**Small Earth-observation satellite, with its hall stand**

**Who needs it**
- A research institute that maps soil moisture and sea salinity. It runs the craft and adds experiments of its own.
- One craft a year.

**Mission**
- Measure at 1,415 MHz in two footprints side by side, each beam 35 degrees wide at most.
- Carry the institute's camera (2.2 kg) and hyperspectrometer (9 kg, 20 W), and keep the instruments at 30 °C or less.
- Work for two years in a 95-minute orbit with up to 25 minutes of shadow. The Sun stays within 30 degrees of the orbit's normal.
- Supply 150 W on average at 27 V, and 6 hours without Sun after a pointing fault.
- Turn 30 degrees about any axis within 2 minutes.
- No single failed moving part may end the mission.

**Launch**
- Fit the launcher's face: twelve M6 on a circle of 338 mm. The launcher triggers the release and pushes the craft off.
- Stowed: 2.2 m across and 2.0 m above that face at most, antennas included.
- 175 kg at most, without the stand.
- Withstand 10 g along the launch axis together with 5 g across.
- Radios and opening devices stay dead until the craft has left the launcher. The battery can be charged until then.

**Hall**
- A stand with the launcher's face, and lifting by crane.
- Every opening movement can be rehearsed without using up parts.
- Whatever opens has at least twice the torque that resists it, over its whole travel.

**Cost**
- A premium product: a working first flight matters more than price. Proven bought equipment is welcome.
- Processes and suppliers are open.

**Design reasoning**

### What the orbit and the launcher settle

The Sun stands near the orbit's normal and the Earth at right angles to it. So the cells face one end of the craft, and the instruments look out sideways.

- Power in sunlight: 150 W × 95/70 = 204 W, before battery losses.
- Energy without Sun: 150 W × 6 h = 900 Wh.
- Launch at 175 kg: 17.2 kN along the axis and 8.6 kN across.

| Choice | Taken | Alternative | Why it loses |
|---|---|---|---|
| Body | Central tube under a main plate | Box of panels | Its walls stand about 450 mm out, the launcher's screws 169 mm. The floor would carry every load across that gap |
| Cells | Three wings of two leaves | Three single leaves | With one wing shut, 16 strings give 159 W |
| Opening | Springs | Geared motors | Six drives and their leads, for one movement in orbit |
| Release | Resettable pin pullers | Pyrotechnics | Each rehearsal uses them up |
| Radiometer | Fixed, on edge | Folding | It fits upright, and a hinge would flex its radio leads |

A string gives 37 V × 0.31 A × cos 30° = 9.9 W when hot. All 48 give 477 W, and two wings 318 W. At this Sun angle a drive to follow the Sun would gain little.

### From the launcher's ring to the instruments

The core tube is 320 mm across with a 2 mm wall. With the centre of mass 0.66 m above the separation face, 5 g gives 5.7 kN m, or 36 MPa; 10 g adds 9 MPa. A V clamp band joins the craft to an adapter ring, which stays behind on the launcher or the stand. On the launcher two pyro bolts free the band and four springs push the craft off; the springs' seats are drawn, but bolts and springs aren't in the model yet.

The main plate is 28 mm of aluminium honeycomb sandwich. Battery, power unit and computer hang below it; wheels and sensors stand on it. Six 30 × 2 mm square tubes carry the 16 mm deck. At 10 g the deck's 55 kg puts 900 N on each on average, or 4 MPa. Six diagonal stays take the side load. The sheet housing around the radiometer has two ribbed walls, which hold the array upright.

### Wings that open once, in the right order

The outer leaf must not open first: it is 568 mm long from its fold, and would swing up into the deck. Two hooks a wing hold it on rollers until the root has turned 73 degrees.

Each hinge line has two torsion springs of 2 mm wire, wound 350 degrees when stowed. About 1,020 mm of wire works, so each gives 193,000 × 0.785 / 1,020 = 149 N mm/rad, or 2.6 N mm a degree.

| Hinge line | Springs, N m | Resistance, estimated, N m |
|---|---|---|
| Root, stowed | 1.8 | 0.50 |
| Root, 90° | 1.35 | 0.27 |
| Fold, stowed | 1.8 | 0.25 |
| Fold, 180° | 0.88 | 0.21 |

Spherical bearings let two separate hinges share an axis without a common bore. One hinge of each pair locates the leaf and carries a damper; the other floats and carries the latch.

At launch, 5 g on a 6.1 kg wing is 300 N. A steel tang pulls both leaves on to four cones with 355 N, set by disc springs, so the cones stay seated even if the tang takes it all. The puller needs about 80 N with dry films on pin and eye, and has 450 N.

### Turning with one wheel lost

Three wheels stand square to each other, and a fourth is equally inclined to all three. The brass rim puts most of the mass far out: 0.003 kg m² at 6,000 rpm is 1.9 N m s. Each motor is rated at 0.03 N m and drives 1:1.

With one wheel out, the weakest axis keeps 0.03/√3 = 0.0173 N m. Taking 175 kg at a 0.55 m radius of gyration, 53 kg m², a 30 degree turn takes 2√(0.524 × 53 / 0.0173) = 80 s. Disc springs press the bearings with 165 N, against 135 N from the rotor at launch. Magnetic torque rods unload the wheels.

### Two beams and a cool side

The wavelength is 212 mm. Each beam uses four patch columns 100 mm apart: 51° × 212/400 = 27 degrees, and about 30 with the outer columns fed more weakly. Both beams fit an 800 × 510 mm array. The open wings lie more than 0.8 m below it, clear of its view.

Heat pipes take 24 W from receiver and hyperspectrometer to a white radiator behind a 215 × 440 mm window. It looks away from the Earth, so that with the Sun 30 degrees off the axis, sunlight sweeps over it once an orbit and averages 1,367 × 0.5/π = 218 W/m².

- New white paint takes in 0.2 of the sunlight. I allow 0.4 after two years: 0.4 × 218 × 0.0946 = 8 W. The warm backs of the open wings add about 3 W.
- 24 + 8 + 3 = 35 W needs a mean of about 19 °C there, and about 25 °C at the pipes. The sunlight's peak, 26 W, swings the 12 kg on the pipes by about 2 °C.
- A dark radiator of this size would stand at about 38 °C, and a white one behind a window only 300 mm high at about 40 °C.
- With no sunlight on it, the radiator would fall to about 0 °C; the receiver's heater can make up the warmth.

### Making one craft a year

No tooling pays at this volume. Most pieces are cut, bent, milled or turned, and small runs share stock.

| Family | Material | Process, and what it asks |
|---|---|---|
| Rings, posts, hinge bodies, wheel bases | 6061-T6 | Milled; pockets with 6.5 mm corners |
| Walls, stays, saddles, leaf pans, ribs | 5052-H32 | Laser and brake; 3 mm sheet bends at 4 mm inside |
| Plate and deck skins, roof, array back | 6061-T6 | Laser, left flat |
| Struts, mast | 6063-T6 tube | Sawn and drilled |
| Hooks, tangs | 304 stainless | Laser and brake |
| Flywheels | C360 brass | Turned; rim and bore in one chucking |
| Hinge springs | 301 spring steel | Coiled |
| Harness liners | Phenolic laminate | Turned |
| Antenna cones and their spiral arms | Resin, conductive paint on the arms | Printed |
| Stand | S235 | Laser, bent and welded |

Bought: cells, battery, computer, radios, star trackers, gyros, pullers, dampers, bearings, honeycomb and heat pipes.

### Leads, assembly and service

Wing leads run along the hinge axes, where they only twist; at the fold they have 200 mm or more for it. Each wing unplugs at its post. Four separation switches keep radios and pullers dead, and an umbilical socket charges the battery. The switches form two pairs in series, so that one freed too early wakes nothing. Within a pair they are in parallel, since a single switch that stuck would keep the radios and pullers dead and the battery off the bus for good.

The stand holds these switches pressed. For rehearsals a test plug takes the place of their plug on the switching unit, and the umbilical feeds the bus. The transceivers' feed is unplugged meanwhile, and the test plug comes off before the craft leaves the hall.

1. Adapter, separation ring, core tube and main plate go on the stand.
2. Supply units, bays, and posts with their wound hinges follow below; wheels and sensors above.
3. The harness is laid and powered up before the deck closes it in.
4. Radiometer and housing are built up on the deck, which is then lowered on to its tubes; mast and blankets follow.
5. The leaves go on last, and hang from an offloading rig for opening tests. Pulling the latch knobs lets them be stowed again.

Three M8 eyes lift the craft on plumb slings, one of which passes through the deck. A bought three-armed spreader for 250 kg keeps them plumb: each sling hangs 463 mm from its middle and is 1.4 m long, to clear the antennas, and the hook stands 400 mm over the arms.

### Check against the brief

| Target | Verdict |
|---|---|
| 175 kg | Met by the mass budget: 157 kg |
| 2.2 m across, 2.0 m high | Met: 1.96 m and 1.78 m |
| Launcher's face; stand; crane | Met: twelve M6 on 338 mm, and an eye bears on average 157/3 = 52 kg of its 140 kg. The bought spreader isn't in the model yet |
| 10 g with 5 g | To be tested |
| 150 W | Met with new cells: 477 W in sunlight against 204 W, which leaves 57% for ageing and battery losses |
| 6 h without Sun | Met with a new battery: 28.8 V × 40 Ah / 150 W = 7.7 h. After two years' ageing: to be tested |
| Two years | To be tested; bearing life is estimated at three years at steady full speed |
| 30° in 2 min | To be tested; 80 s worked out with a wheel lost |
| Beams of 35° | To be tested; about 30° expected |
| Two footprints side by side | Missed across the track: the beams lean 11° to either side of nadir along the array's long side, which lies along the flight, so one footprint follows the other. The array and its housing must be turned a quarter, unless the institute can use this |
| Instruments at 30 °C | To be tested; in sunlight about 25 °C worked out at the heat pipes of receiver and hyperspectrometer, with aged paint and the receiver's heater off. That heater's film reaches 40 °C before its thermostat opens; a lower setting must be worked out. The camera has no heat pipe and is to be tested too |
| Any one moving part may fail | A wheel may fail, and so may a separation switch. With a wing shut the power suffices, 318 W against 204 W, but the leaf covers one of the main plate's three radiators: the units' temperatures are to be worked out and tested |
| Twice the resisting torque | To be tested; 3.6 times at the least, on estimated friction |
| Dead on the launcher, charged until release | Met as wired: the feeds of radios and pullers pass both switch pairs, which the adapter holds pressed, and the umbilical brings 10 A until it pulls out |
| Repeatable rehearsals | Missed until there are an offloading rig and the test plug, which the model doesn't have. The mechanisms themselves can be reset. To be worked out: how the rig's hangers follow each leaf through 90° at the root and 180° at the fold, and how little they may drag |
| Cost | Not costed |

Weak spots, which stay open:

- With friction at three times its estimate and springs at 80%, the stowed root falls just short, at 0.96 times, and the fold's end keeps only 1.1 times. Every hinge line is measured, hot and cold, before stowing; one with less than twice its resistance needs springs of thicker wire.
- The hinge springs work at 907/0.785 = 1,155 MPa when stowed, which suits few strokes only. How many rehearsals they stand is to be worked out; if too few, thicker wire with more turns gives the same torque at less stress, but needs wider forks, since the present coils fill theirs.

design.py (build123d, millimetres) builds the pieces and their assembly, and ends with product, the parts list, where each made piece names the folder of its shop programs. Its other words: bodies: what moves as one, the first standing still; joins: how the copies of a body hold; joints: a tree, each at 0 in the pose drawn; stops: copies that meet at the end of a range; followers: pushed along until they touch; springs: their two ends; cables: drawn only; order: each copy with the way it comes from, and how far; show: about six seconds of the product at work; yearly: how many are made in a year; spec: the ratings, loads, sizes and flows of such a product; drives: what moves each axis. Part 1 of 5:

FILE: design.py
"""A small Earth-observation satellite, stowed on its hall stand.

Three two-leaf solar wings open on springs once their pin pullers let go: first at the root, then, freed by their hooks, at the fold.
Four reaction wheels turn the craft. It is sized for 10 g along its axis and 5 g across, and every screw is set with locking adhesive.
"""

import math
from contextlib import contextmanager

from build123d import *


ON_BASE = (Align.CENTER, Align.CENTER, Align.MIN)
HANGING = (Align.CENTER, Align.CENTER, Align.MAX)
CLEAR = {3: 3.4, 4: 4.5, 5: 5.5, 6: 6.6, 8: 9}  # clearance holes
PITCH = {3: 0.5, 4: 0.7, 5: 0.8, 6: 1.0, 8: 1.25, 10: 1.5}
POCKET_R = 6.5  # milled corners
BEND_R = {3: 4, 6: 9}  # inside radius of thick sheet; thinner sheet takes its own thickness
CLINCH_HOLE = 6.4  # for an M5 self-clinching nut


def around(radius, count, first=0):
    return [(radius * math.cos(a), radius * math.sin(a)) for a in (math.radians(first + 360 * k / count) for k in range(count))]


def corners(x, y, middle=(0, 0)):
    return [(middle[0] + i * x, middle[1] + j * y) for i in (-1, 1) for j in (-1, 1)]


# Stand
FOOT_H, FOOT_CIRCLE = 22, 360
STAND_R, STAND_T = 400, 6
UPRIGHT_W, UPRIGHT_D, UPRIGHT_T, UPRIGHT_CIRCLE = 56, 36, 3, 213
UPRIGHT_HOLE, UPRIGHT_PITCH = 12, 32
HEAD_Z, HEAD_T, HEAD_R = 430, 10, 184
UPRIGHT_H = HEAD_Z - FOOT_H - STAND_T

# Core. A clamp band holds the separation ring on the adapter ring, which stays behind: on the stand's head, or on the launcher's 12 M6 on a circle of 338.
RING_D, RING_BORE, RING_T, RING_H, RING_CIRCLE = 356, 304, 10, 32, 169
RING_BOLTS = around(RING_CIRCLE, 12)
RING_SWITCHES, RING_PUSHERS, RING_KEY = around(RING_CIRCLE, 2, 45) + around(RING_CIRCLE, 2, 75), around(RING_CIRCLE - 2, 4, 15), around(RING_CIRCLE, 1, 135)
LIP_D, LIP_T, LIP_ANGLE, PILOT_D, PILOT_H, ADAPTER_H = 380, 3, 15, 312, 3, 18
BAND_BORE, BAND_D, BAND_W, BAND_GAP, BAND_LUG, BAND_BOLT = 364, 390, 17, 6, 14, 204  # 9 kN in the band holds 5 g across with 10 g along
CORE_D, CORE_T, CORE_SCREWS, CORE_SCREW_Z = 320, 2, 6, 21
CORE_GLUE, CORE_LEAD = 0.3, 1  # a side; the tube's seam is dressed flush
ADAPTER_Z = HEAD_Z + HEAD_T
RING_Z = ADAPTER_Z + ADAPTER_H

# Main plate and deck: honeycomb between two skins. They lie in the bus frame, whose -y looks out of the open bay.
BUS = Rot(0, 0, 30)
SKIN, INSERT_D = 1, 14
PLATE_Z, PLATE_T, PLATE_WING, PLATE_BAY = 1012, 28, 412, 450
PLATE_TOP = PLATE_Z + PLATE_T
LINER_WALL, LINER_LIP = 2, 4  # of the liners in the harness's ways
PLATE_WAYS = [(75, -278, 48), (148, 148, 48), (-278, 75, 48)]  # for the harness
DECK_Z, DECK_T = 1329, 16
DECK_TOP = DECK_Z + DECK_T
PLATE_CORE, DECK_CORE = PLATE_T - 2 * SKIN, DECK_T - 2 * SKIN
DECK = [(-232, -460), (426, -460), (426, -345), (325, -300), (325, 545), (295, 545), (-240, 290), (-375, 368), (-528, 103), (-497, -215), (-245, -292)]
DECK_WAYS = [(-150, -120, 54), (308, -372, 28), (-198, -418, 44)]  # two for the harness, and one plumb over the third hoisting eye for its sling
CORE_H = PLATE_Z - RING_Z - 2 * RING_T
TUBE, TUBE_WALL, STRUT_CIRCLE = 30, 2, 275  # square tube of the struts and the mast
END_L, END_W, END_T, END_SPIGOT, END_HOLES = 64, 32, 8, 20, [(-24, 0), (24, 0)]
STRUT_L = DECK_Z - PLATE_TOP - 2 * END_T
STAY_TURNS = (160, 305, 280, 55, 5, 120)  # a stay runs this way from each strut's head to the plate; none takes over half of the deck's side load
STAY_RUN, STAY_RISE, STAY_W, STAY_T, STAY_FOOT = 200, 254, 24, 3, 64
STAY_HOLES = [(STAY_RUN + x, -28) for x in (-22, 22)]

# Wings: each leaf is a sandwich of a pan, a honeycomb core and a back skin
WINGS = (0, 120, 240)
LEAF_W, LEAF_H, LEAF_D, LEAF_Z = 810, 550, 20, 520
LEAF_T, LEAF_CORE = 0.5, 10
LEAF_BACK = LEAF_CORE + 2 * LEAF_T
LEAF_GAP, FOLD_R, FOLD_Z = 20, 450, 1088
ROOT_R, ROOT_Z, ROOT_Y, FOLD_Y = 392, 645, 263, 365
RIB_W, RIB_LIP, RIB_FOOT = 56, 7, 3
VENT_D, VENT_PITCH, VENT_EDGE = 3, 36, 9  # rows of holes along the ribs' lips and round the back skin
EDGE_LIP, EDGE_FOOT = 14, 6  # the edging that frames the outer leaf's back
EDGING_L = {"Side": 456, "Wide bay": 190, "Narrow bay": 84}
RIM_END, HINGE_NOTCH = 326, 6  # the top rim and the sandwich make room for the fold hinges
PAD_HOLES, PAD_W, PAD_L, PAD_T = corners(12, 20), 48, 56, 5
LEAD_Y, LEAD_Z = (100, 120), 1020  # the strings' lead and the fold sensor's pass to the inner leaf's back
STRING_W, CELL_L, STRING_CELLS, STRING_Z, STRING_Y = 80, 25, 18, 528, (41, 123, 205, 352)  # 37 V at 75 C, over a full battery's 33.6

# Hinges: the pin lies along z, and the fork's arm runs to -y
PIN_D, EAR_R, FORK_W, FORK_GAP, TONGUE = 8, 18, 70, 54, 10
ARM_IN, ARM_OUT, ARM_L, ARM_FLOOR, STOP_Y = LEAF_GAP / 2 + LEAF_BACK, 29, 105, 5, 6
ARM_HOLES = [(y, z) for y in (-45, -90) for z in (-12, 12)]
LUG_W, LUG_FOOT = 40, 8
ROOT_REACH = FOLD_R - ARM_IN - LEAF_T - ROOT_R  # from the root axis to the rib's floor
LATCH_HOLE, LATCH_GAP, SENSOR_GAP, DOWEL_D = 6, 0.4, 0.5, 4  # the hole is as wide as the sensor's face
LATCH_OFFSET = 1.7  # the hole's edge meets the pin's taper, which wedges the lug against its stop
BALL_D, BALL_W, RACE_D, RACE_W = 15.8, 12, 19, 9  # spherical plain bearing to ISO 12240-1, series K; it tilts 13 degrees
RACE_SEAT, DOWEL_SEAT = RACE_D - 0.02, DOWEL_D - 0.03
WIRE, COIL_R, COIL_PITCH, COIL_Z, COIL_TURNS, SPRING_FREE = 2, 17, 2.05, 6.3, 9, 350  # wire to EN 10270-3, 1.4310 HS, stress-relieved after coiling
ARBOR_D, ARBOR_L, ARBOR_PLAY = 2 * COIL_R - 4, 9.9, 0.05  # two to a spring
LUG_LEG, DOWEL_ARM, LUG_SPLAY, FORK_SPLAY = 21, 16, 10, 10
FORK_LEG = (ARM_IN - (COIL_R + WIRE / 2) * math.cos(math.radians(FORK_SPLAY))) / math.sin(math.radians(FORK_SPLAY))
COIL_WRAP = COIL_TURNS * 360 + 180 - LUG_SPLAY - FORK_SPLAY
COIL_L = COIL_PITCH * COIL_WRAP / 360
DOWEL_AT = Vector(-COIL_R - WIRE / 2 - DOWEL_D / 2, -DOWEL_ARM).rotate(Axis.Z, -LUG_SPLAY)
LUG_TIP = Vector(-COIL_R, -LUG_LEG, COIL_Z).rotate(Axis.Z, -LUG_SPLAY)
FORK_TIP = Vector(COIL_R, -FORK_LEG, COIL_Z + COIL_L).rotate(Axis.Z, FORK_SPLAY)
POST_W, POST_D, POST_FLOOR, POST_FOOT, POST_Z = 40, 40, 3, 10, ROOT_Z + 30
POST_H, POST_R = PLATE_Z - POST_Z, ROOT_R - ARM_IN
POST_LANDS, POST_BOLTS, POST_EYE = (114, 219, 327), [(28, -10), (28, 10)], (10, 0)
ROOT_SOCKET_AXIS, ROOT_SOCKET_L, ROOT_SOCKET_HOLES = 11, 36, [(-13, -15), (13, -15)]  # each wing unplugs at its post
RADIATOR_T, RADIATOR_H, HEATER = 1.5, 232, (100, 60, 0.3)
PLATE_PIPE = [(0, -5), (165, -5), (165, -220)]  # a heat pipe lies under the main plate and runs down the radiator

# Launch lock: the tang is a tie, which holds both leaves on four cones. Disc springs behind the outer leaf's two cones set its pull, 355 N
LOCK_R, LOCK_STROKE, LOCK_PIN, LOCK_EYE = 386, 10, 6, 6.5
TANG_Z, TANG_T, TANG_W, TANG_NECK, TANG_TIP, TANG_PAD_Z = 1048, 3, 40, 18, 374, 1018
CUP_Y, CUP_Z, CUP_D, POINT_L, POINT_FLAT = 16, 1057, 5, 45, 1.5  # the cone-point screws and their 90 degree cups
LOCK_CONE_R = FOLD_R - LEAF_GAP / 2 - LEAF_T - (CUP_D - POINT_FLAT) / 2
LOCK_CONE_D, LOCK_CONE_L, LOCK_CONE_THREAD, LOCK_CONE_LIFT, LOCK_GUIDE = 10, 14.5, 10.5, 0.75, 5.1  # the lift of its screw's head is read with a feeler gauge
LOCK_DISC, LOCK_DISCS, LOCK_SHIM_T = (10, 5.2, 0.4), 14, 0.5  # DIN 2093 B, stacked alternately: 9.8 free, 133 N at 8.0 and 178 N as fitted, at 7.25
LOCK_STACK = FOLD_R + LEAF_GAP / 2 - LOCK_SHIM_T - LOCK_CONE_R - LOCK_CONE_L
SEAT_Z, SEAT_H, SEAT_WINDOW, SEAT_WINDOW_Z = 1029, 76, (22, 57), 1025.5  # the tang swings out through the window
SWITCH_STROKE, SWITCH_SPARE = 1.5, 0.5  # of the plunger switches, which are no stops
SWITCH_Z = TANG_Z + TANG_T / 2 - PLATE_TOP
LOCK_BACK, LOCK_FRONT, LOCK_W, LOCK_H, LOCK_FOOT, LOCK_HOLES = 34, 14, 80, 27, 8, [(-10, -30), (-10, 30)]
LOCK_FLOOR, LOCK_SLOT, LOCK_SLOT_END = 7, (28, 7), TANG_TIP - 2 - LOCK_R

# Two hooks on the outer leaf ride on roller keepers in the root forks, and let go when the root has turned 73 degrees.
HOOK_T, HOOK_R, HOOK_Y, HOOK_HEEL, HOOK_TIP, HOOK_SLOT = 3, 28, 42, 17, -3, (8, 68)
KEEPER_R, KEEPER_ANGLE, HOOK_RAMP = 16, 150, 2.5  # the track runs out at 9 degrees, so that the snubbers' push helps the springs
KEEPER_AT = around(KEEPER_R, 1, KEEPER_ANGLE + 180)[0]
SNUBBER_D, SNUBBER_L, SNUBBER_THREAD, SNUBBER_SCREW, BUMPER_T, BUMPER_SQUEEZE = 16, 11, 9, 35, 4, 0.6  # 100 N on each hook, twice what 5 g lifts

# Reaction wheel
WHEEL_D, WHEEL_BORE, WHEEL_H, WHEEL_FLOOR, WHEEL_PILOT, WHEEL_FLAT = 154, 125, 30, 4, 132, 74
WHEEL_BOLTS, WHEEL_SCREWS = around(71.5, 4, 45), around(71.5, 4, 22.5)
COVER_FLANGE, COVER_TOP, SOCKET_Z = 5, 72, 17
BEARING_BORE, BEARING_D, BEARING_W, LOWER_BEARING, UPPER_BEARING = 8, 22, 7, 3, 61  # the sizes of a 708 AC, face to face
BEARING_SEAT, STATOR_Z, RING_FLOAT = BEARING_D + 0.02, 16, 0.3  # both outer rings slide
PRELOAD_DISC, PRELOAD_DISCS, PRELOAD_STACK = (20, 10.2, 0.5), 2, 1.9  # DIN 2093 C, 2.3 free: 165 N, against 135 N of the rotor at 10 g with 5 g
PRELOAD_BORE, PRELOAD_FLOOR = PRELOAD_DISC[0] + 0.3, UPPER_BEARING + BEARING_W + PRELOAD_STACK
FLY_D, FLY_RIM, FLY_Z, FLY_WEB, FLY_TOP, HUB_D, HUB_BORE, HUB_TOP = 124, 12, 26, 47, 50, 28, 12, 60  # 1.9 N m s at 6000 rpm
HUB_PRESS, TRIM_PLANES, TRIM_TURNS = 0.03, (31, 42), (0, 90, 180, 270)
BOARD_T, BOSS_D, BOSS_TOP = 1.6, 7, 8
DRIVER_D, DRIVER_BORE, DRIVER_HOLES, DRIVER_THREAD = 118, 52, around(44, 3, 60), 6.2  # blind, since the casing is sealed
DRIVER_SUPPLY, DRIVER_PHASES, DRIVER_HALL = (38, 0), (-34, -14), (31, 19)  # the board's connectors; the supply's lies on its side, inside the flywheel's rim

# The wheels' motor, and the wings' latch, shims, keeper and shoulder screw, as they are sold
MOTOR_OD = 40  # stator's outer diameter
MOTOR_STACK = 8  # length of the lamination stack
MOTOR_LEN = 15.2  # stator's length over both end windings
MOTOR_GAP_D = 25.5  # stator's inner diameter
MOTOR_GAP = 0.4  # air gap between rotor and stator
MOTOR_BORE = 17  # rotor's bore
MOTOR_RIM = 1.5  # bare rim on the stack's end faces, outside the windings
MOTOR_SLOTS = 12  # stator slots
MOTOR_POLES = 14  # rotor poles
MOTOR_HALL = 3  # Hall sensors, hung from a board over the upper windings down to the rotor's magnets; 0 if none
MOTOR_BOARD = 2.5  # height that the sensor board adds at +z
MOTOR_WIRE = 1.2  # phase lead's outer diameter
LATCH_D = 6  # thread, M
LATCH_L = 16  # body length, without nose and knob
LATCH_NOSE = 3  # pin diameter
LATCH_TIP = 2  # the pin tapers to this
LATCH_S = 3.5  # stroke; the nose stands out as far
LATCH_KNOB = (12, 4)  # pulled and turned a quarter, the knob keeps the pin out while the wing is stowed again
SHIM_D = 8  # inside diameter, the shaft's nominal size
SHIM_OUTER = 14  # outside diameter
SHIM_T = 1  # thickness
KEEPER_D, KEEPER_W = 10, 6  # roller
KEEPER_M, KEEPER_STUD = 5, 10  # thread, and its length
KEEPER_FLANGE, KEEPER_FLANGE_T = 7.5, 0.5  # on each side of the roller
KEEPER_SHIM_T = 2.5  # it brings the roller under the hook
SHOULDER_D = 5  # shoulder diameter, h8
SHOULDER_L = 25  # shoulder length, +0.25 / 0
SHOULDER_M, SHOULDER_THREAD = 4, 8  # thread, and its length with the neck
SHOULDER_NECK = (3, 2)  # between thread and shoulder
SHOULDER_HEAD = (9, 4)

# Saddles of bent sheet: face width and length, tilt, height of the face's middle, front and back of the feet, sheet
SADDLES = {
    "Wheel stand": (136, 136, 90, 88, 14, 84, 3),
    "Skew stand": (136, 136, 55, 82, -26, 56, 3),
    "Sensor wedge": (76, 76, 55, 64, -14, 36, 2),
    "Magnetometer bridge": (92, 76, 0, 70, -34, 34, 2),
}
SADDLE_FOOT = 24

# Star trackers, each on a milled bracket: a base, a leaning face and a web between them
TRACKER_LEAN = 60
TRACKER_FACE = Pos(0, 0, 66) * Rot(TRACKER_LEAN, 0, 0)
BRACKET_W, BRACKET_FRONT, BRACKET_BACK, BRACKET_BASE = 104, -54, 32, 10
BRACKET_FACE, BRACKET_FACE_T, BRACKET_TOP, BRACKET_WEB = 72, 8, 38, 20
BRACKET_FEET, BRACKET_DOWELS = corners(44, 35, (0, -11)), [(-44, -11), (44, -11)]
TRACKER_HOLES, TRACKER_L, BAFFLE_D, BAFFLE_MOUTH = corners(27, 27), 250, 150, 124
TRACKER_DOWELS = [(-27, 0), (27, 0)]  # the first locates the tracker in a reamed hole, the second clocks it in a slot
TRACKER_SLOT_RUN, TRACKER_SLOT_W = 2, DOWEL_D + 0.03  # for a pin ISO 2338 4 m6; it runs along the line of the two dowels
CAP_CORD, CAP_SQUEEZE, CAP_GROOVE, CAP_RING_Z = 2, 0.22, 3, -3  # the O-ring that holds the cap
CAP_KNOB, CAP_NECK, CAP_KNOB_H = 30, 22, 12

# Bay panels and the outrigger under the open bay
BAY_R, BAY_W, BAY_Z, BAY_T = 368, 360, 664, 2
BAY_H, BAY_TOP_HOLES, BAY_FOOT_HOLES = PLATE_Z - BAY_Z, (-140, 0, 140), (-28, 28)
WALL_FLANGE, WALL_HOLE = 24, 15
SHELF_T, LOW_CONE, UMBILICAL = 3, (-25, -550), (-91, -538)
SHELF = [(-152, -510), (-152, -598), (116, -598), (116, -510)]
OUTRIGGER, BAY_TIE = (120, 470), (88, 376)  # width and reach of the channels that tie each bay's foot to the core
TIE_SIDE, TIE_TAB, TIE_SCREWS = 20, 60, (-16, -32)

# Milled cases: length, width, height, floor
CASE_WALL, CASE_CORNER, CASE_INSET, LID_T = 5, 16, 6, 3
SWITCH_CASE, SWITCH_AT, SWITCH_BOARD, SWITCH_BOSSES = (138, 128, 57, 4), (58, 943), (120, 110), corners(38, 34)
SWITCH_PORTS, SWITCH_PORT_Z, SWITCH_PLUG_X = (42, 20, -2, -24), 38, 50
RECEIVER, RECEIVER_Y, RECEIVER_BOARD, RECEIVER_BOSSES = (300, 250, 57, 4), 62, (250, 180), corners(110, 75) + [(20, 0), (58, -64), (-35, -60)]
RECEIVER_COAX, RECEIVER_PORTS, RECEIVER_PORT_Z, RECEIVER_PLUG_Y = (-71, -47, -23, 1, 70), (-100, 100), 30, -82
RECEIVER_CHANNELS, RECEIVER_CELLS, SCREEN = (-59, -11), (-55, -17, 21, 59), (36.8, 33.7, 5)  # each stage has a can of its own
RECEIVER_HEATER, RECEIVER_HEATER_Y, RECEIVER_HEATER_PLUG = (200, 60, 0.3), 82, (96, 82)  # it lies on the case's floor, under its connector
SWITCH_VENTS = [(0, y) for y in (12, -10, -32)]
RECEIVER_VENTS, RECEIVER_VENT_D, RECEIVER_LACING = corners(47, 42, (-55, -50)), 8, [(42, 20), (122, 20)]  # its lid has two lacing bars too
LACING_X, LACING_HOLES = (-53, 53), [21 * (k - 2.5) for k in range(6)]  # a row of screws down each side of the switching unit's lid
LACING_BAR, LACING_L = 6, 111  # they hold the bars that its inner leads are laced to

# Radiometer array
ARRAY_L, ARRAY_H, ARRAY_D, ARRAY_BACK, RADOME_T, RIM_T = 800, 510, 40, 3, 2, 8
ARRAY_AT, ARRAY_POST, ARRAY_POST_X, ARRAY_ROWS = (265, 100, 1742), 20, 205, (-236, 0, 236)
RIM_H = ARRAY_D - ARRAY_BACK - RADOME_T
RIM_LONG_HOLES, RIM_SHORT_HOLES, SUNK_D = range(-380, 381, 40), range(-220, 221, 40), 6.8
RIM_SCREWS = [(x, s * (ARRAY_H - RIM_T) / 2) for s in (-1, 1) for x in RIM_LONG_HOLES] + [(s * (ARRAY_L - RIM_T) / 2, y) for s in (-1, 1) for y in RIM_SHORT_HOLES]
ARRAY_BOSSES = [(s * ARRAY_POST_X, y) for s in (-1, 1) for y in ARRAY_ROWS]
ARRAY_RIB, ARRAY_RIB_HOLES = (140, 8, 6), range(-60, 61, 40)  # on the ground plate, between the columns and under the middle patches' nodes
ARRAY_RIBS = [(x, y, 90) for x, y in corners(ARRAY_POST_X, ARRAY_ROWS[-1] / 2)] + [(side * 315, 0, 0) for side in (-1, 1)]
ARRAY_COAX = [(-22, -199), (22, -199), (22, -177), (22, -155), (-22, -172)]  # the four feeds, and the thermistor
ARRAY_THERMISTOR = (-14, -146)
ARRAY_VENTS, ARRAY_VENT_D = [spot for boss in ARRAY_BOSSES for spot in corners(16, 6, boss)], 4.5  # 380 mm2 for 13.6 litres
PATCH_L, PATCH_PITCH, SPACER_T, FOIL_T = 88, 190, 12, 0.5  # a patch with its fringes, and the line to the next, are each half a wave at 1415 MHz
PATCH_W, PATCH_LINE, COLUMN_PITCH, COLUMN_PAIRS = 50, 10, 100, (-305, -105, 105, 305)  # four columns make a beam, under half a wave apart
FEED_Y, FEED_ARMS, PROBE_OFFSET, PROBE_D = -117, (12, 28), 10, 1.3  # arms of 128 and 83 ohm taper each beam 2 : 3 : 3 : 2, for side lobes of -18 dB
PROBE_COLLAR = 8  # the face that the foil is bonded to
PROBES = [(x - math.copysign(PROBE_OFFSET, x), FEED_Y) for x in COLUMN_PAIRS]
LAUNCHER, LAUNCHER_FOOT, LAUNCHER_HOLES = (10, 10, 7), (26, 10, 3), [(-9, 0), (9, 0)]
FEED_WAY, FEED_LANES = (-98, -88), ((-3, -92), (-9, -95), (9, -95), (3, -92))  # the slot in the foam, and where each lead runs up to it and along it

# Prism: each wall runs from its first corner at an angle, with the inside on its left
PRISM_H, PRISM_T = 656, 1.5
ROOF_Z = DECK_TOP + PRISM_H
WALLS = {  # first corner, angle, length, screws along it
    "Front frame": ((-201, -305), 0, 505, (51, 152, 253, 354, 455)),
    "Rear frame": ((304, 522), 206, 615, (110, 210, 300, 420, 540)),
    "Side wall": ((-250, 250), 270, 334, (55, 285)),
    "Facet wall": ((-250, -85), 282.5, 223, (80, 170)),
}
ROOF = [(-202, -304), (305, -304), (305, 523), (-251, 252), (-251, -85)]
FRAME_RIBS = {"Front frame": (24, 253, 446), "Rear frame": (70, 330, 584)}  # the two frames are shear walls, which hold the array upright
FRAME_RIB_W, FRAME_RIB_D, FRAME_RIB_T, FRAME_RIB_L, FRAME_HOLE, FRAME_ROWS = 30, 15, 1, 600, 110, (138, 328, 518)
WINDOW, WINDOW_AT = (215, 440), (162, 400)
WINDOW_SCREWS, WINDOW_SOCKET, WINDOW_T = corners(118, 230, WINDOW_AT), (75, 55), 4
MEMBER_T, MEMBERS = 2, {"Wide side member": (14, 126), "Narrow side member": (156, 66)}  # start along the facet, width
ROOF_UNIT = (78, -200)
BUSH_D, BUSH_T, BUSH_HOLE = 10, 3, 6.5
RADIATOR_X = WALLS["Side wall"][0][0] + PRISM_T + BUSH_T + WINDOW_T  # the payload radiator's inner face
RECEIVER_PIPE = [(236, 200), (236, -10), (RADIATOR_X + 5, -10), (RADIATOR_X + 5, 130)]  # level, from the receiver's upper side
OPTICS_PIPE, OPTICS_PIPE_Y = [(150, 1475), (RADIATOR_X + 5, 1475), (RADIATOR_X + 5, 1900)], 150  # upright, from the hyperspectrometer's lid
BLANKET_T, BLANKET_WAY = 1, 13  # twenty metallised films with net between, made as one cloth

# Mast and antennas
MAST_AT, CROSS_Z, CROSS_T, CONE_SPAN = (356, -440), 2040, 5, 230
MAST_L = CROSS_Z - DECK_TOP - 2 * END_T
MAST_BOLTS = corners(24, 24, (0, 16))
CONE_D, CONE_TIP, CONE_H, CONE_WALL, CONE_SEAT, SPIRAL_T, SPIRAL_TURNS, FEED_D = 90, 9, 145, 2, 27, 1.6, 2.25, 5
CONE_SCREWS, SPIRAL_GLUE = around(24, 3, 90), 0.03  # each arm is bonded along its whole length
CONE_FLOOR, SPIRAL_FOOT, SPIRAL_START, FEED_OVER, BALUN_SLIT = 9, 3, 90, 3, (0.6, 32)  # the slits are a quarter wave at 2.3 GHz
BRACE_FOOT, BRACE_LEAN, BRACE_W, BRACE_T = (258, -398), 8.5, 26, 1.5
BRACE_H = CROSS_Z - DECK_TOP
BRACE_RUN = BRACE_H * math.tan(math.radians(BRACE_LEAN))
BRACE_TAB = 16  # from the web to each screw
GNSS_TILT, GNSS_RETURN, GNSS_T, GNSS_Z, GNSS_L, GNSS_X, GNSS_SPOTS = 24, 28, 2, 1888, 245, 27, (105, 172)
GNSS_SCREWS, CRUSH_D = (1925, 1445), 8  # each screw passes through a crush sleeve
GUSSET_Y, GUSSET_T = -385, 3
GUSSET = [(296, 1322), (288, 1275), (190, 1130), (214, 1100), (214, 1047), (250, 1047), (250, 1105), (328, 1139), (400, 1231), (426, 1322)]
GUSSET_HEAD, GUSSET_FOOT, GUSSET_FLANGE = [(308, -410), (410, -410)], (232, -360), 71
ROD_D, ROD_BORE, WHIP_D, ROD_BRACKET_T, STEM_L, COLLAR_D, COLLAR_L, SLEEVE_L, SPIGOT_L = 18, 16, 12, 6, 58, 42, 68, 70, 15
LONG_ROD_L, SHORT_ROD_L, WHIP_L, TIP_T = 301, 203, 145, 2
FERRULE_L, FERRULE_PILOT, FERRULE_WINDOW, FERRULE_SCREW = 16, 3, 5, 11.5
ROD_SCREW = SPIGOT_L + FERRULE_SCREW  # from the tube's foot
ROD_ROOTS = [(-616, -70, 1305), (-577, 70, 1252), (-512, 0, 1405)]
ROD_BRACKET_HOLES, ROD_TAB, ROD_STUD, ROD_SOCKET = corners(22, 70, (-472, 0)), 40, 24, 22
COIL_D, COIL_AXIS, COIL_FOOT, UPRIGHT_COIL = 22, 24, 17, (288, -290)  # magnetic torque rods
COIL_ROD_L = DECK_Z - PLATE_TOP

# Bought equipment: length, width, height, and its sockets as (face, along it, height or across, thread)
EAR_W, EAR_T, EAR_INSET, DATA_EAR_INSET = 16, 5, 12, 27  # the data unit overhangs the deck, so its screws stand further in
UNITS = {
    "Battery": (340, 150, 150, [("top", 120, 0, 17)]),
    "Power unit": (330, 150, 120, [("top", -120, 20, 17)] + [("top", x, 20, 12) for x in (-40, 40, 120)] + [("top", x, -25, 12) for x in range(-120, 121, 60)] + [("top", x, 20, 12) for x in (0, -80)]),
    "Computer": (300, 150, 130, [("top", x, 20, 12) for x in range(-110, 111, 55)] + [("top", x, -25, 12) for x in range(-110, 111, 44)]),
    "Transceiver": (220, 70, 44, [("top", -70, 0, 12), ("top", 10, 0, 12), ("top", 60, 0, 8), ("top", 88, 0, 8)]),
    "Heater terminal": (40, 110, 56, [("top", 0, 38, 12), ("back", 0, 36, 12)]),
    "Arming box": (46, 36, 58, [("left", 0, 17, 17), ("left", 0, 41, 17)]),
    "Gyro unit": (133, 80, 87, [("front", 0, 46, 12)]),
    "Heater controller": (100, 44, 70, [("right", 0, z, 12) for z in (40, 18)]),
    "Navigation receiver": (148, 90, 105, [("top", -18, -25, 12), ("left", -20, 50, 8), ("left", 20, 50, 8)]),
    "Telemetry unit": (190, 110, 105, [("front", x, z, 12) for z in (30, 75) for x in (-55, 0, 55)]),
    "Data unit": (170, 190, 185, [("front", 20, 50, 12), ("front", 55, 50, 12), ("front", 40, 130, 12), ("right", 0, 120, 12)]),
    "Star sensor": (128, 70, 95, [("back", 0, 45, 12)]),
    "Camera": (150, 90, 95, [("left", 0, 45, 12)]),
    "Hyperspectrometer": (325, 170, 125, [("left", 0, 60, 12)]),
    "Magnetometer": (56, 36, 40, [("right", 0, 20, 12)]),
    "Sun sensor": (40, 40, 20, [("right", 0, 10, 12)]),
}
BAY_UNITS = {"Transceiver": (10, 755, 0), "Heater terminal": (25, 856, 90), "Arming box": (137, 838, 90)}  # across, height, turn
BEAM_TILT = 11  # the radiometer's beams lie to either side of nadir, and the camera looks along one of them
OPTICS, LENS_L, LENS_BACK = {"Camera": (-200, 60, -BEAM_TILT), "Hyperspectrometer": (100, 80, 0)}, 85, 5  # place along the array, lens size and turn
LENS_D, LENS_X, LENS_Z, LENS_COVER = 36, (-13, 29), 44, (100, 56, 16)
LENS_SEAT, LENS_SCREWS = 12.5, [(-42, -20), (42, 20)]
PLUG_L, COAX_L, SOCKET_L = 40, 22, 5
PLUGS = {8: ("Coax connector", COAX_L), 12: ("Cable plug", PLUG_L), 17: ("Battery plug", PLUG_L)}  # by thread
UNIT_DOWEL_L, AIMED = 16, ("Gyro unit", "Camera", "Hyperspectrometer")  # these are dowelled, as are the star trackers
CLIP_SIZES = {"Low cable clip": (12, 4.4, 4), "Cable clip": (19, 8, 10), "Tall cable clip": (19, 11, 18)}  # base, bore, height to the cable

# Blankets: rows of (across, along, height over the rim)
FRONT_BLANKET = [
    [(-200, 1347, 0), (-190, 1347, 0), (-70, 1347, 0), (50, 1347, 0), (180, 1347, 0), (292, 1347, 0), (303, 1347, 0)],
    [(-200, 1360, 0), (-195, 1360, 8), (-70, 1368, 16), (50, 1384, 26), (180, 1402, 34), (295, 1424, 38), (303, 1424, 0)],
    [(-200, 1380, 0), (-194, 1380, 12), (-70, 1398, 14), (50, 1410, 22), (180, 1424, 32), (294, 1436, 38), (303, 1436, 0)],
    [(-200, 1452, 0), (-191, 1447, 45), (-70, 1450, 48), (50, 1448, 45), (180, 1450, 48), (293, 1451, 45), (303, 1454, 0)],
    [(-200, 1468, 0), (-191, 1464, 44), (-70, 1490, 39), (50, 1515, 37), (180, 1530, 38), (293, 1505, 44), (303, 1505, 0)],
    [(-200, 1484, 0), (-191, 1480, 45), (-70, 1560, 49), (50, 1640, 52), (195, 1722, 51), (293, 1640, 46), (303, 1640, 0)],
    [(-200, 1510, 0), (-191, 1506, 44), (-70, 1595, 41), (50, 1675, 40), (195, 1748, 39), (293, 1750, 43), (303, 1750, 0)],
    [(-200, 1700, 0), (-190, 1700, 46), (-70, 1715, 48), (50, 1745, 50), (195, 1782, 47), (293, 1792, 45), (303, 1792, 0)],
    [(-200, 1900, 0), (-190, 1900, 44), (-80, 1822, 39), (30, 1800, 37), (190, 1808, 39), (293, 1816, 43), (303, 1816, 0)],
    [(-200, 1955, 0), (-190, 1955, 45), (-75, 1850, 49), (35, 1826, 51), (190, 1828, 48), (293, 1836, 45), (303, 1836, 0)],
    [(-200, 1974, 0), (-190, 1974, 44), (-65, 1925, 41), (50, 1885, 40), (190, 1852, 41), (293, 1858, 44), (303, 1858, 0)],
    [(-200, 1988, 0), (-190, 1988, 45), (-60, 1970, 49), (60, 1950, 51), (180, 1940, 50), (293, 1930, 46), (303, 1930, 0)],
    [(-200, 2001, 0), (-189, 2004, 45), (-60, 2026, 44), (68, 2044, 43), (171, 2047, 44), (292, 2003, 45), (303, 2001, 0)],
    [(-198, 2016, 0), (-185, 2022, 0), (-60, 2052, 0), (68, 2062, 0), (171, 2062, 0), (290, 2030, 0), (301, 2020, 0)],
]
REAR_BLANKET = [
    [(2, 2, 0), (20, 2, 0), (200, 2, 0), (400, 2, 0), (596, 2, 0), (613, 2, 0)],
    [(2, 30, 0), (14, 30, 24), (200, 40, 34), (400, 34, 44), (604, 26, 62), (613, 26, 0)],
    [(2, 170, 0), (14, 170, 22), (210, 230, 24), (410, 150, 36), (605, 190, 58), (613, 190, 0)],
    [(2, 330, 0), (14, 330, 26), (190, 300, 40), (390, 370, 48), (606, 350, 46), (613, 350, 0)],
    [(2, 480, 0), (14, 480, 22), (220, 520, 24), (420, 450, 28), (606, 500, 34), (613, 500, 0)],
    [(2, 630, 0), (14, 630, 22), (200, 620, 32), (400, 626, 30), (607, 634, 20), (613, 634, 0)],
    [(2, 654, 0), (20, 654, 0), (200, 654, 0), (400, 654, 0), (596, 654, 0), (613, 654, 0)],
]
ROOF_BLANKET = [
    [(-200, -302, 0), (-180, -302, 0), (-90, -302, 0), (10, -302, 0), (70, -302, 0), (140, -302, 0), (205, -302, 0), (290, -302, 0), (303, -302, 0)],
    [(-203, -288, 0), (-186, -290, 26), (-90, -290, 66), (10, -288, 92), (70, -290, 84), (140, -288, 96), (205, -290, 82), (296, -290, 44), (303, -290, 0)],
    [(-210, -256, 0), (-152, -254, 50), (-64, -252, 98), (14, -250, 163), (52, -258, 177), (146, -252, 175), (190, -250, 119), (292, -252, 72), (303, -256, 0)],
    [(-233, -150, 0), (-216, -150, 40), (-70, -150, 96), (10, -145, 158), (60, -140, 168), (140, -148, 166), (198, -150, 112), (290, -150, 58), (303, -150, 0)],
    [(-249, -84, 0), (-242, -80, 34), (-100, -70, 66), (0, -60, 100), (70, -50, 116), (140, -60, 98), (210, -70, 76), (292, -70, 46), (303, -70, 0)],
    [(-249, 0, 0), (-246, 0, 48), (-110, 30, 70), (-10, 50, 72), (70, 70, 88), (140, 60, 70), (210, 70, 66), (292, 80, 38), (303, 80, 0)],
    [(-249, 236, 0), (-246, 238, 54), (-110, 280, 50), (-10, 330, 58), (70, 360, 48), (140, 400, 56), (210, 436, 44), (292, 488, 36), (303, 496, 0)],
    [(-249, 250, 0), (-230, 259, 0), (-110, 318, 0), (-10, 367, 0), (70, 406, 0), (140, 440, 0), (210, 474, 0), (290, 513, 0), (303, 519, 0)],
]
MAST_RIM = [(1362, -28, 30), (1490, -27, 36), (1655, -42, 84), (1830, -44, 74), (1900, -42, 58), (1980, -35, 30), (2022, -24, 24)]  # height, left, right
FOOT_BLANKET = [
    [(200, 1121, 0), (207, 1112, 0), (215, 1103, 0), (232, 1105, 0), (250, 1108, 0)],
    [(193, 1131, 0), (204, 1131, 32), (236, 1124, 42), (306, 1148, 38), (326, 1141, 0)],
    [(244, 1205, 0), (252, 1204, 40), (312, 1196, 58), (360, 1206, 44), (377, 1204, 0)],
    [(270, 1244, 0), (278, 1242, 44), (322, 1246, 46), (384, 1236, 50), (398, 1232, 0)],
    [(290, 1275, 0), (296, 1276, 42), (352, 1282, 62), (402, 1274, 50), (411, 1276, 0)],
    [(298, 1321, 0), (302, 1321, 50), (360, 1321, 56), (420, 1321, 52), (424, 1321, 0)],
]
CROSS_APRON = (134, 28)  # it hangs over the crosspiece's front edge
CROSS_BLANKET = [
    [(-66, -23, 0), (-58, -23, 0), (0, -23, 0), (58, -23, 0), (66, -23, 0)],
    [(-66, -16, 0), (-60, -17, 28), (-4, -16, 38), (60, -17, 30), (66, -16, 0)],
    [(-66, 16, 0), (-60, 17, 30), (6, 15, 35), (60, 17, 27), (66, 16, 0)],
    [(-66, 23, 0), (-58, 23, 0), (0, 23, 0), (58, 23, 0), (66, 23, 0)],
]
SHELF_WAYS, SHELF_WAYS_Y = [(x, 30) for x, _ in (UMBILICAL, LOW_CONE)], -517  # for their leads
SHELF_BLANKET = [
    [(-150, -596, 0), (-138, -596, 0), (-80, -596, 0), (-20, -596, 0), (50, -596, 0), (104, -596, 0), (114, -596, 0)],
    [(-150, -588, 0), (-146, -590, 44), (-86, -586, 30), (-26, -592, 38), (44, -587, 16), (108, -590, 10), (114, -588, 0)],
    [(-150, -572, 0), (-145, -574, 96), (-80, -576, 74), (-20, -572, 60), (46, -576, 38), (108, -572, 16), (114, -572, 0)],
    [(-150, -524, 0), (-144, -524, 92), (-76, -522, 78), (-14, -524, 62), (50, -524, 36), (108, -524, 14), (114, -524, 0)],
    [(-150, -512, 0), (-138, -512, 0), (-80, -512, 0), (-20, -512, 0), (50, -512, 0), (104, -512, 0), (114, -512, 0)],
]
FLAP_BLANKET = [
    [(24, 544, 0), (32, 544, 0), (56, 544, 0), (106, 544, 0), (114, 544, 0)],
    [(24, 552, 0), (28, 554, 50), (52, 556, 76), (108, 552, 46), (114, 552, 0)],
    [(24, 586, 0), (27, 586, 52), (44, 580, 80), (106, 586, 50), (114, 586, 0)],
    [(24, 596, 0), (32, 596, 0), (56, 596, 0), (106, 596, 0), (114, 596, 0)],
]

BUS_BAR_Z, RISERS = 986, (-300, -50)  # the strings' lead runs over the cells' ends, and crosses the fold between these places
LEAF_CLIPS = {  # across the wing, height, and turn
    ("Outer", "cells"): [*[(y, BUS_BAR_Z, 0) for y in (300, 165, 30, -105, -240)], (RISERS[0], 1040, 90)],
    ("Inner", "cells"): [(RISERS[1], 1040, 90), (30, BUS_BAR_Z, 0)],
    ("Inner", "back"): [(y, z, 90) for y in LEAD_Y for z in (920, 810, 700)],
}


# Features that several pieces share


def setback(thick):
    """From a square bend's outer corner to its flat: the sheet and its inside radius."""
    return thick + BEND_R.get(thick, thick)


def flange(plane, thick, at, toward, width, length, angle=90, outline=None):
    """Bends a flange off the sheet that lies on plane, at the edge whose middle is at. It gives the flange's own plane."""
    flat = Plane(plane.from_local_coords(tuple(plane.to_local_coords(Vector(at)))[:2]), Vector(toward).cross(plane.z_dir), plane.z_dir)
    pivot = flat.from_local_coords((0, 0, setback(thick) if angle > 0 else thick - setback(thick)))
    axis = Axis(pivot, flat.x_dir * math.copysign(1, angle))
    edge = [flat.from_local_coords((x, 0, z)) for x, z in ((-width / 2, 0), (width / 2, 0), (width / 2, thick), (-width / 2, thick))]
    revolve(Face(Wire.make_polygon(edge)), axis, abs(angle))
    turned = Axis((0, 0, 0), axis.direction)
    bent = Plane(pivot + (flat.origin - pivot).rotate(turned, abs(angle)), flat.x_dir, flat.z_dir.rotate(turned, abs(angle)))
    free = [tuple(bent.to_local_coords(Vector(p)))[:2] for p in outline] if outline else [(width / 2, length), (-width / 2, length)]
    points = [(-width / 2, 0), (width / 2, 0), *(free if free[0][0] > free[-1][0] else free[::-1])]
    extrude(Face(Wire.make_polygon([bent.from_local_coords(p) for p in points])), thick, dir=bent.z_dir)
    return bent


def holes(spots, d, depth, plane=Plane.XY):
    """Holes that go in from plane, against its normal."""
    if spots:
        add([plane * Pos(*spot, -depth) * Solid.make_cylinder(d / 2, depth) for spot in spots], mode=Mode.SUBTRACT)


def turned(profile):
    """A solid of revolution about z, from (radius, height) points."""
    with BuildPart() as piece:
        with BuildSketch(Plane.XZ):
            Polygon(*profile, align=None)
        revolve(axis=Axis.Z)
    return piece.part


def tube(d, bore, length, z=0):
    with BuildPart() as piece:
        with BuildSketch(Plane.XY.offset(z)):
            Circle(d / 2)
            if bore:
                Circle(bore / 2, mode=Mode.SUBTRACT)
        extrude(amount=length)
    return piece.part


def plate(length, width, thick, spots=(), d=0, corner=0):
    with BuildPart() as piece:
        with BuildSketch():
            RectangleRounded(length, width, corner) if corner else Rectangle(length, width)
        extrude(amount=thick)
        holes(spots, d, thick, Plane.XY.offset(thick))
    return piece.part


def disc_stack(disc, count, height):
    """Disc springs, stacked alternately and pressed to this height; the first stands on its outer edge."""
    (outside, inside, thick), pitch = disc, height / count
    with BuildPart() as stack:
        with BuildSketch(Plane.XZ):
            for k in range(count):
                foot, head = (inside / 2, outside / 2) if k % 2 else (outside / 2, inside / 2)
                z, land = k * pitch, math.copysign(0.3, head - foot)
                section = [(foot, z), (foot + land, z), (head, z + pitch - thick), (head, z + pitch), (head - land, z + pitch), (foot, z + thick)]
                Polygon(*(section if k % 2 else section[::-1]), align=None)
        revolve(axis=Axis.Z)
    return stack.part

def facets(rows):
    """Triangles between the rows of a blanket, as (row, column) corners; each crease takes the shorter way."""
    last = (len(rows) - 2, len(rows[0]) - 2)
    for i in range(last[0] + 1):
        for j in range(last[1] + 1):
            a, b, c, d = (i, j), (i, j + 1), (i + 1, j + 1), (i + 1, j)
            rising = math.dist(rows[i][j], rows[i + 1][j + 1]) <= math.dist(rows[i][j + 1], rows[i + 1][j])
            if (i, j) in ((0, 0), last) or rising and (i, j) not in ((0, last[1]), (last[0], 0)):
                yield from ((a, b, c), (a, c, d))
            else:
                yield from ((a, b, d), (b, c, d))


def blanket(rows, spots=(), plane=Plane.XY):
    """A blanket as it is shaped over its pad. The rim lies on z = 0; a first or last row that stands above it is an open end."""
    inner = {(i, j): Vector(p) for i, row in enumerate(rows) for j, p in enumerate(row)}
    creases = list(facets(rows))
    normals = [(inner[b] - inner[a]).cross(inner[c] - inner[a]).normalized() for a, b, c in creases]
    open_ends = [i for i in (0, len(rows) - 1) if rows[i][1][2]]
    outer = {}
    for key, point in inner.items():
        near, step = [n for n, facet in zip(normals, creases) if key in facet], Vector()
        for _ in range(20):
            step += sum((n * (BLANKET_T - step.dot(n)) for n in near), Vector()) / len(near)
            step = Vector(step.X, step.Y * (key[0] not in open_ends), step.Z * (point.Z > 0))
        outer[key] = point + step * min(1, 1.3 * BLANKET_T / step.length)
    sides = {(facet[k], facet[(k + 1) % 3]) for facet in creases for k in range(3)}
    skins = [[outer[k] for k in facet] for facet in creases] + [[inner[k] for k in facet[::-1]] for facet in creases]
    hems = [[outer[b], outer[a], inner[a], inner[b]] for a, b in sides if (b, a) not in sides]
    with BuildPart() as piece:
        add(Solid(Shell([Face(Wire.make_polygon(points)) for points in skins + hems])).fix())
        holes(spots, BLANKET_WAY, 6, plane.offset(3))
    return piece.part


# Stand


def make_stand_base():
    with BuildPart() as base:
        with BuildSketch() as outline:
            RegularPolygon(STAND_R, 6)
            fillet(outline.vertices(), 40)
            Circle(160, mode=Mode.SUBTRACT)
            with PolarLocations(260, 6, 30):
                Circle(55, mode=Mode.SUBTRACT)
        extrude(amount=STAND_T)
        holes(around(FOOT_CIRCLE, 6), 10, STAND_T, Plane.XY.offset(STAND_T))
    return base.part


def make_stand_upright():
    web, rows = UPRIGHT_W - 2 * setback(UPRIGHT_T), range(25, UPRIGHT_H - 15, UPRIGHT_PITCH // 2)
    with BuildPart() as upright:
        Box(web, UPRIGHT_H, UPRIGHT_T, align=(Align.CENTER, Align.MIN, Align.MIN))
        holes([(7 * (-1) ** k, y) for k, y in enumerate(rows)], UPRIGHT_HOLE, UPRIGHT_T, Plane.XY.offset(UPRIGHT_T))
        for side in (-1, 1):
            flange(Plane.XY, UPRIGHT_T, (side * web / 2, UPRIGHT_H / 2), (side, 0), UPRIGHT_H, UPRIGHT_D - setback(UPRIGHT_T))
    return upright.part


def make_stand_head():
    with BuildPart() as head:
        with BuildSketch() as outline:
            Circle(HEAD_R)
            with PolarLocations(UPRIGHT_CIRCLE - 15, 3, 60):
                RectangleRounded(116, 84, 20)
            Circle(RING_BORE / 2 - 6, mode=Mode.SUBTRACT)
        extrude(amount=HEAD_T)
        holes(RING_BOLTS, 6, HEAD_T, Plane.XY.offset(HEAD_T))
    return head.part


def make_levelling_foot():
    with BuildPart() as foot:
        add(turned([(0, 0), (20, 0), (20, 8), (10, FOOT_H - 6), (0, FOOT_H - 6)]))
        with BuildSketch(Plane.XY.offset(FOOT_H - 6)):
            RegularPolygon(8.5, 6, major_radius=False)
        extrude(amount=6)
        add(tube(10, 0, 12, FOOT_H))
    return foot.part


# Core, plates and struts


def spigot():
    """The core tube is glued and screwed over it."""
    r = CORE_D / 2 - CORE_T - CORE_GLUE
    with BuildPart() as ring:
        add(turned([(RING_BORE / 2, RING_T), (r, RING_T), (r, RING_H - CORE_LEAD), (r - CORE_LEAD, RING_H), (RING_BORE / 2, RING_H)]))
        for plane in core_planes():
            holes([(0, CORE_SCREW_Z)], 5, 10, plane)
    return ring.part


def make_core_ring():
    """It carries the main plate."""
    with BuildPart() as ring:
        add(tube(RING_D, RING_BORE, RING_T))
        add(spigot())
        holes(RING_BOLTS, CLEAR[6], RING_T, Plane.XY.offset(RING_T))
    return ring.part


def lip_height(r):
    return LIP_T + (LIP_D / 2 - r) * math.tan(math.radians(LIP_ANGLE))


def lipped_ring(height):
    """A ring with a lip for the clamp band; the separation face is z = 0."""
    root = (RING_D / 2, lip_height(RING_D / 2))
    with BuildPart() as ring:
        with BuildSketch(Plane.XZ) as section:
            Polygon((RING_BORE / 2, 0), (LIP_D / 2, 0), (LIP_D / 2, LIP_T), root, (RING_D / 2, height), (RING_BORE / 2, height), align=None)
            fillet(nearest(section, root), 3)
        revolve(axis=Axis.Z)
    return ring.part


def make_separation_ring():
    """The craft's lowest piece. Nothing but the band holds it, and its four switches bear on the adapter."""
    with BuildPart() as ring:
        add(lipped_ring(RING_T))
        add(spigot())
        holes([(0, 0)], PILOT_D + 0.2, PILOT_H + 0.5, Plane.XY.offset(PILOT_H + 0.5))
        holes(RING_SWITCHES, 8, RING_T, Plane.XY.offset(RING_T))
        holes(RING_KEY, CLEAR[4], RING_T, Plane.XY.offset(RING_T))
        holes(RING_PUSHERS, 16, 1, Plane.XY.offset(1))  # seats for the launcher's four push-off springs
    return ring.part


def make_adapter_ring():
    """Its separation face is z = 0. The launcher's has the same face, with the push-off springs in it."""
    with BuildPart() as ring:
        with Locations(Rot(180, 0, 0)):
            add(lipped_ring(ADAPTER_H))
        add(turned([(RING_BORE / 2, 0), (PILOT_D / 2, 0), (PILOT_D / 2, PILOT_H - 2), (PILOT_D / 2 - 2, PILOT_H), (RING_BORE / 2, PILOT_H)]))
        holes(RING_BOLTS, CLEAR[6], ADAPTER_H)
        holes(RING_BOLTS, 11, ADAPTER_H - RING_T)
        holes(RING_KEY, DOWEL_SEAT, ADAPTER_H)
    return ring.part


def make_clamp_band():
    """One half. In the hall two screws close the band; on the launcher two pyro bolts do, and free the craft."""
    bore, floor = BAND_BORE / 2, LIP_D / 2 + 1.5
    side = [(floor, lip_height(floor)), (bore, lip_height(bore)), (bore, BAND_W / 2), (BAND_D / 2, BAND_W / 2)]
    with BuildPart() as band:
        add(turned(side + [(r, -z) for r, z in side[::-1]]))
        split(bisect_by=Plane.XZ.offset(-BAND_GAP / 2), keep=Keep.BOTTOM)
        with Locations([(way * (BAND_BOLT - 1), BAND_GAP / 2) for way in (-1, 1)]):
            Box(20, BAND_LUG, BAND_W, align=(Align.CENTER, Align.MIN, Align.CENTER))
        holes([(-BAND_BOLT, 0), (BAND_BOLT, 0)], CLEAR[8], BAND_LUG, Plane.XZ.offset(-BAND_GAP / 2))
    return band.part


def core_planes(count=CORE_SCREWS, first=30):
    return [Plane((x, y, 0), (-y, x, 0), (x, y, 0)) for x, y in around(CORE_D / 2, count, first)]


def make_core_tube():
    with BuildPart() as core:
        add(tube(CORE_D, CORE_D - 2 * CORE_T, CORE_H))
        for plane in core_planes():
            holes([(0, CORE_SCREW_Z - RING_T), (0, CORE_H - CORE_SCREW_Z + RING_T)], CLEAR[5], 4, plane)
        for plane in core_planes(len(WINGS), 60):
            holes([(0, BAY_Z - SHELF_T + z - RING_Z - RING_T) for z in TIE_SCREWS], CLEAR[5], 4, plane)
    return core.part


def plate_outline():
    half = (PLATE_WING - PLATE_BAY / 2) / math.cos(math.radians(30))
    return [tuple(Vector(x, -PLATE_BAY).rotate(Axis.Z, turn))[:2] for turn in WINGS for x in (-half, half)]


def sandwich_layer(outline, thick, ways, seats):
    with BuildPart() as layer:
        with BuildSketch() as sketch:
            Polygon(*outline, align=None)
            fillet(sketch.vertices(), 6)
            for d in {d for _, _, d in ways + seats}:
                with Locations([(x, y) for x, y, size in ways + seats if size == d]):
                    Circle(d / 2, mode=Mode.SUBTRACT)
        extrude(amount=thick)
    return layer.part


def make_plate_skin():
    return sandwich_layer(plate_outline(), SKIN, PLATE_WAYS, SEATS["Plate"])


def make_plate_honeycomb():
    return sandwich_layer(plate_outline(), PLATE_CORE, PLATE_WAYS, [(x, y, INSERT_D + 0.2) for x, y, _ in SEATS["Plate"]])


def make_deck_skin():
    return sandwich_layer(DECK, SKIN, DECK_WAYS, SEATS["Deck"])


def make_deck_honeycomb():
    return sandwich_layer(DECK, DECK_CORE, DECK_WAYS, [(x, y, INSERT_D + 0.2) for x, y, _ in SEATS["Deck"]])


def make_insert(core, bore):
    return tube(INSERT_D, bore, core)


def liner(d, thick):
    """Covers a sandwich's cut edge where the harness passes; it hangs from its lip on z = 0."""
    r, bore = d / 2 - 0.1, d / 2 - LINER_WALL
    return turned([(bore + 0.8, -thick), (r, -thick), (r, 0), (r + LINER_LIP, 0), (r + LINER_LIP, 1.5), (bore + 0.8, 1.5), (bore, 0.7), (bore, 0.8 - thick)])


def make_plate_liner():
    return liner(PLATE_WAYS[0][2], PLATE_T)


def make_deck_liner():
    return liner(DECK_WAYS[0][2], DECK_T)


def make_mast_liner():
    return liner(DECK_WAYS[1][2], DECK_T)


def make_sling_liner():
    return liner(DECK_WAYS[2][2], DECK_T)


def square_tube(length, bolts):
    """bolts: the heights at which a screw crosses it from -y, through a crush sleeve."""
    with BuildPart() as piece:
        with BuildSketch():
            Rectangle(TUBE, TUBE)
            Rectangle(TUBE - 2 * TUBE_WALL, TUBE - 2 * TUBE_WALL, mode=Mode.SUBTRACT)
        extrude(amount=length)
        holes([(0, z) for z in bolts], CLEAR[5], TUBE_WALL, Plane.XZ.offset(TUBE / 2))
        holes([(0, z) for z in bolts], CRUSH_D + 0.2, TUBE_WALL, Plane.XZ.offset(TUBE_WALL - TUBE / 2))
    return piece.part


def make_deck_strut():
    return square_tube(STRUT_L, [STAY_RISE - END_T])


def tube_end(flange_piece):
    plug = TUBE - 2 * TUBE_WALL - 0.2
    with BuildPart() as end:
        add(flange_piece)
        with BuildSketch(Plane.XY.offset(END_T)):
            RectangleRounded(plug, plug, 2)
        extrude(amount=END_SPIGOT)
        chamfer(end.edges().group_by(Axis.Z)[-1], 0.4)
        holes([(0, 0)], 16, END_T + END_SPIGOT, Plane.XY.offset(END_T + END_SPIGOT))
    return end.part


def make_tube_end():
    return tube_end(plate(END_L, END_W, END_T, END_HOLES, CLEAR[5], 6))


def make_deck_stay():
    """An angle that runs from the side of a strut's head, at x = 0, down to a foot on the plate, z = 0."""
    bend, web = setback(STAY_T), Plane.XZ.offset(TUBE / 2)
    eye, half = Vector(0, STAY_RISE), STAY_W / 2
    along = (Vector(STAY_RUN, 0) - eye).normalized()
    across, length = along.rotate(Axis.Z, 90), math.hypot(STAY_RUN, STAY_RISE)
    edge = lambda s, side: tuple(eye + along * s + across * side * half)[:2]
    heel, toe = STAY_RUN - STAY_FOOT / 2, STAY_RUN + STAY_FOOT / 2
    with BuildPart() as stay:
        with BuildSketch(web):
            Polygon(edge(-half, -1), edge(length - 60, -1), (heel, bend + 4), (heel, bend), (toe, bend), (toe, bend + 4), edge(length - 50, 1), edge(-half, 1), align=None)
        extrude(amount=STAY_T)
        holes([(0, STAY_RISE)], CLEAR[5], STAY_T, web.offset(STAY_T))
        flange(web, STAY_T, web.from_local_coords(edge(length / 2 - 5, 1)), (across.X, 0, across.Y), length - 110, 10, -90)
        flange(web, STAY_T, (STAY_RUN, 0, bend), (0, 0, -1), STAY_FOOT, 15)
        holes(STAY_HOLES, CLEAR[5], STAY_T, Plane.XY.offset(STAY_T))
    return stay.part


def saddle_face(name):
    _, _, tilt, height, *_ = SADDLES[name]
    return Pos(0, 0, height) * Rot(tilt, 0, 0)


def saddle_feet(name):
    width, _, _, _, front, back, _ = SADDLES[name]
    return [(side * (width / 2 + WALL_HOLE), y) for side in (-1, 1) for y in (front + 10, back - 10)]


def saddle(name, spots, d):
    """A tilted face on two sides with feet."""
    width, length, _, _, front, back, thick = SADDLES[name]
    face, bend = Plane(saddle_face(name)), setback(thick)
    inside = Plane(face.origin, face.x_dir, -face.z_dir)
    with BuildPart() as piece:
        with BuildSketch(inside):
            Rectangle(width - 2 * bend, length)
        extrude(amount=thick)
        holes(spots, d, thick, face)
        top, low = (face.from_local_coords((0, y, -6 * thick)) for y in (length / 2, -length / 2))
        for side in (-1, 1):
            x = side * width / 2
            outline = [(x, top.Y, top.Z), (x, back, bend + 4 * thick), (x, back, bend), (x, front, bend)] + [(x, low.Y, low.Z)] * (low.Y < front)
            wall = flange(inside, thick, face.from_local_coords((x - side * bend, 0)), (side, 0, 0), length, 0, outline=outline)
            flange(wall, thick, (x, (front + back) / 2, bend), (0, 0, -1), back - front, SADDLE_FOOT - bend + thick, -90)
        holes(saddle_feet(name), CLEAR[5], thick, Plane.XY.offset(thick))
    return piece.part


def make_wheel_stand():
    return saddle("Wheel stand", WHEEL_BOLTS, CLEAR[5])


def make_skew_stand():
    return saddle("Skew stand", WHEEL_BOLTS, CLEAR[5])


def make_tracker_bracket():
    face = Plane(TRACKER_FACE)
    on_face = lambda up, depth: tuple(face.from_local_coords((0, up, -depth)))[1:]
    on_base = lambda depth: on_face((BRACKET_BASE - on_face(0, depth)[1]) / face.y_dir.Z, depth)
    toe, heel, top, crown = on_base(0), on_base(BRACKET_FACE_T), on_face(BRACKET_TOP, 0), on_face(BRACKET_TOP, BRACKET_FACE_T)
    with BuildPart() as bracket:
        with Locations((0, BRACKET_FRONT)):
            Box(BRACKET_W, BRACKET_BACK - BRACKET_FRONT, BRACKET_BASE, align=(Align.CENTER, Align.MIN, Align.MIN))
        with BuildSketch(Plane.YZ) as leaning:
            Polygon((BRACKET_FRONT, 0), (BRACKET_BACK, 0), (BRACKET_BACK, BRACKET_BASE), heel, crown, top, toe, (BRACKET_FRONT, BRACKET_BASE), align=None)
            fillet(nearest(leaning, toe, heel), POCKET_R)
        extrude(amount=BRACKET_FACE / 2, both=True)
        with BuildSketch(Plane.YZ):
            Polygon(heel, (BRACKET_BACK, BRACKET_BASE), crown, align=None)
        extrude(amount=BRACKET_WEB / 2, both=True)
        holes(TRACKER_HOLES, CLEAR[4], BRACKET_FACE_T, face)
        holes(TRACKER_DOWELS[:1], DOWEL_D, BRACKET_FACE_T, face)
        with BuildSketch(face):
            with Locations(TRACKER_DOWELS[1]):
                SlotCenterToCenter(TRACKER_SLOT_RUN, TRACKER_SLOT_W)
        extrude(amount=-BRACKET_FACE_T, mode=Mode.SUBTRACT)
        holes(BRACKET_FEET, CLEAR[5], BRACKET_BASE, Plane.XY.offset(BRACKET_BASE))
        holes(BRACKET_DOWELS, DOWEL_D, BRACKET_BASE, Plane.XY.offset(BRACKET_BASE))
    return bracket.part


def make_sensor_wedge():
    return saddle("Sensor wedge", unit_holes("Sun sensor"), CLINCH_HOLE)


def make_magnetometer_bridge():
    return saddle("Magnetometer bridge", unit_holes("Magnetometer"), CLINCH_HOLE)


def wall(length, height, thick, foot, head, windows=(), spots=(), inset=30):
    """An upright sheet with its face to -y and a flange at foot and head; foot, head: their holes' places and size."""
    bend, inside = setback(thick), Plane((0, 0, 0), (-1, 0, 0), (0, 1, 0))
    with BuildPart() as piece:
        with BuildSketch(Plane.XZ):
            with Locations((length / 2, height / 2)):
                Rectangle(length, height - 2 * bend)
            for x, z, wide, high in windows:
                with Locations((x, z)):
                    RectangleRounded(wide, high, 8, mode=Mode.SUBTRACT)
            for x, z, d in spots:
                with Locations((x, z)):
                    Circle(d / 2, mode=Mode.SUBTRACT)
        extrude(amount=-thick)
        for z, way, top, (places, d) in ((bend, -1, thick, foot), (height - bend, 1, height, head)):
            flange(inside, thick, (length / 2, 0, z), (0, 0, way), length - 2 * inset, WALL_FLANGE - bend)
            holes([(x, WALL_HOLE) for x in places], d, thick, Plane.XY.offset(top))
    return piece.part


def bay_unit(name):
    x, z, turn = BAY_UNITS[name]
    return Pos(BAY_W / 2 + x, 0, z - BAY_Z) * Rot(90, 0, 0) * Rot(0, 0, turn)


def bay_spots(name):
    return [(p.X, p.Z, CLINCH_HOLE) for p in ((bay_unit(name) * Pos(*spot)).position for spot in unit_holes(name))]
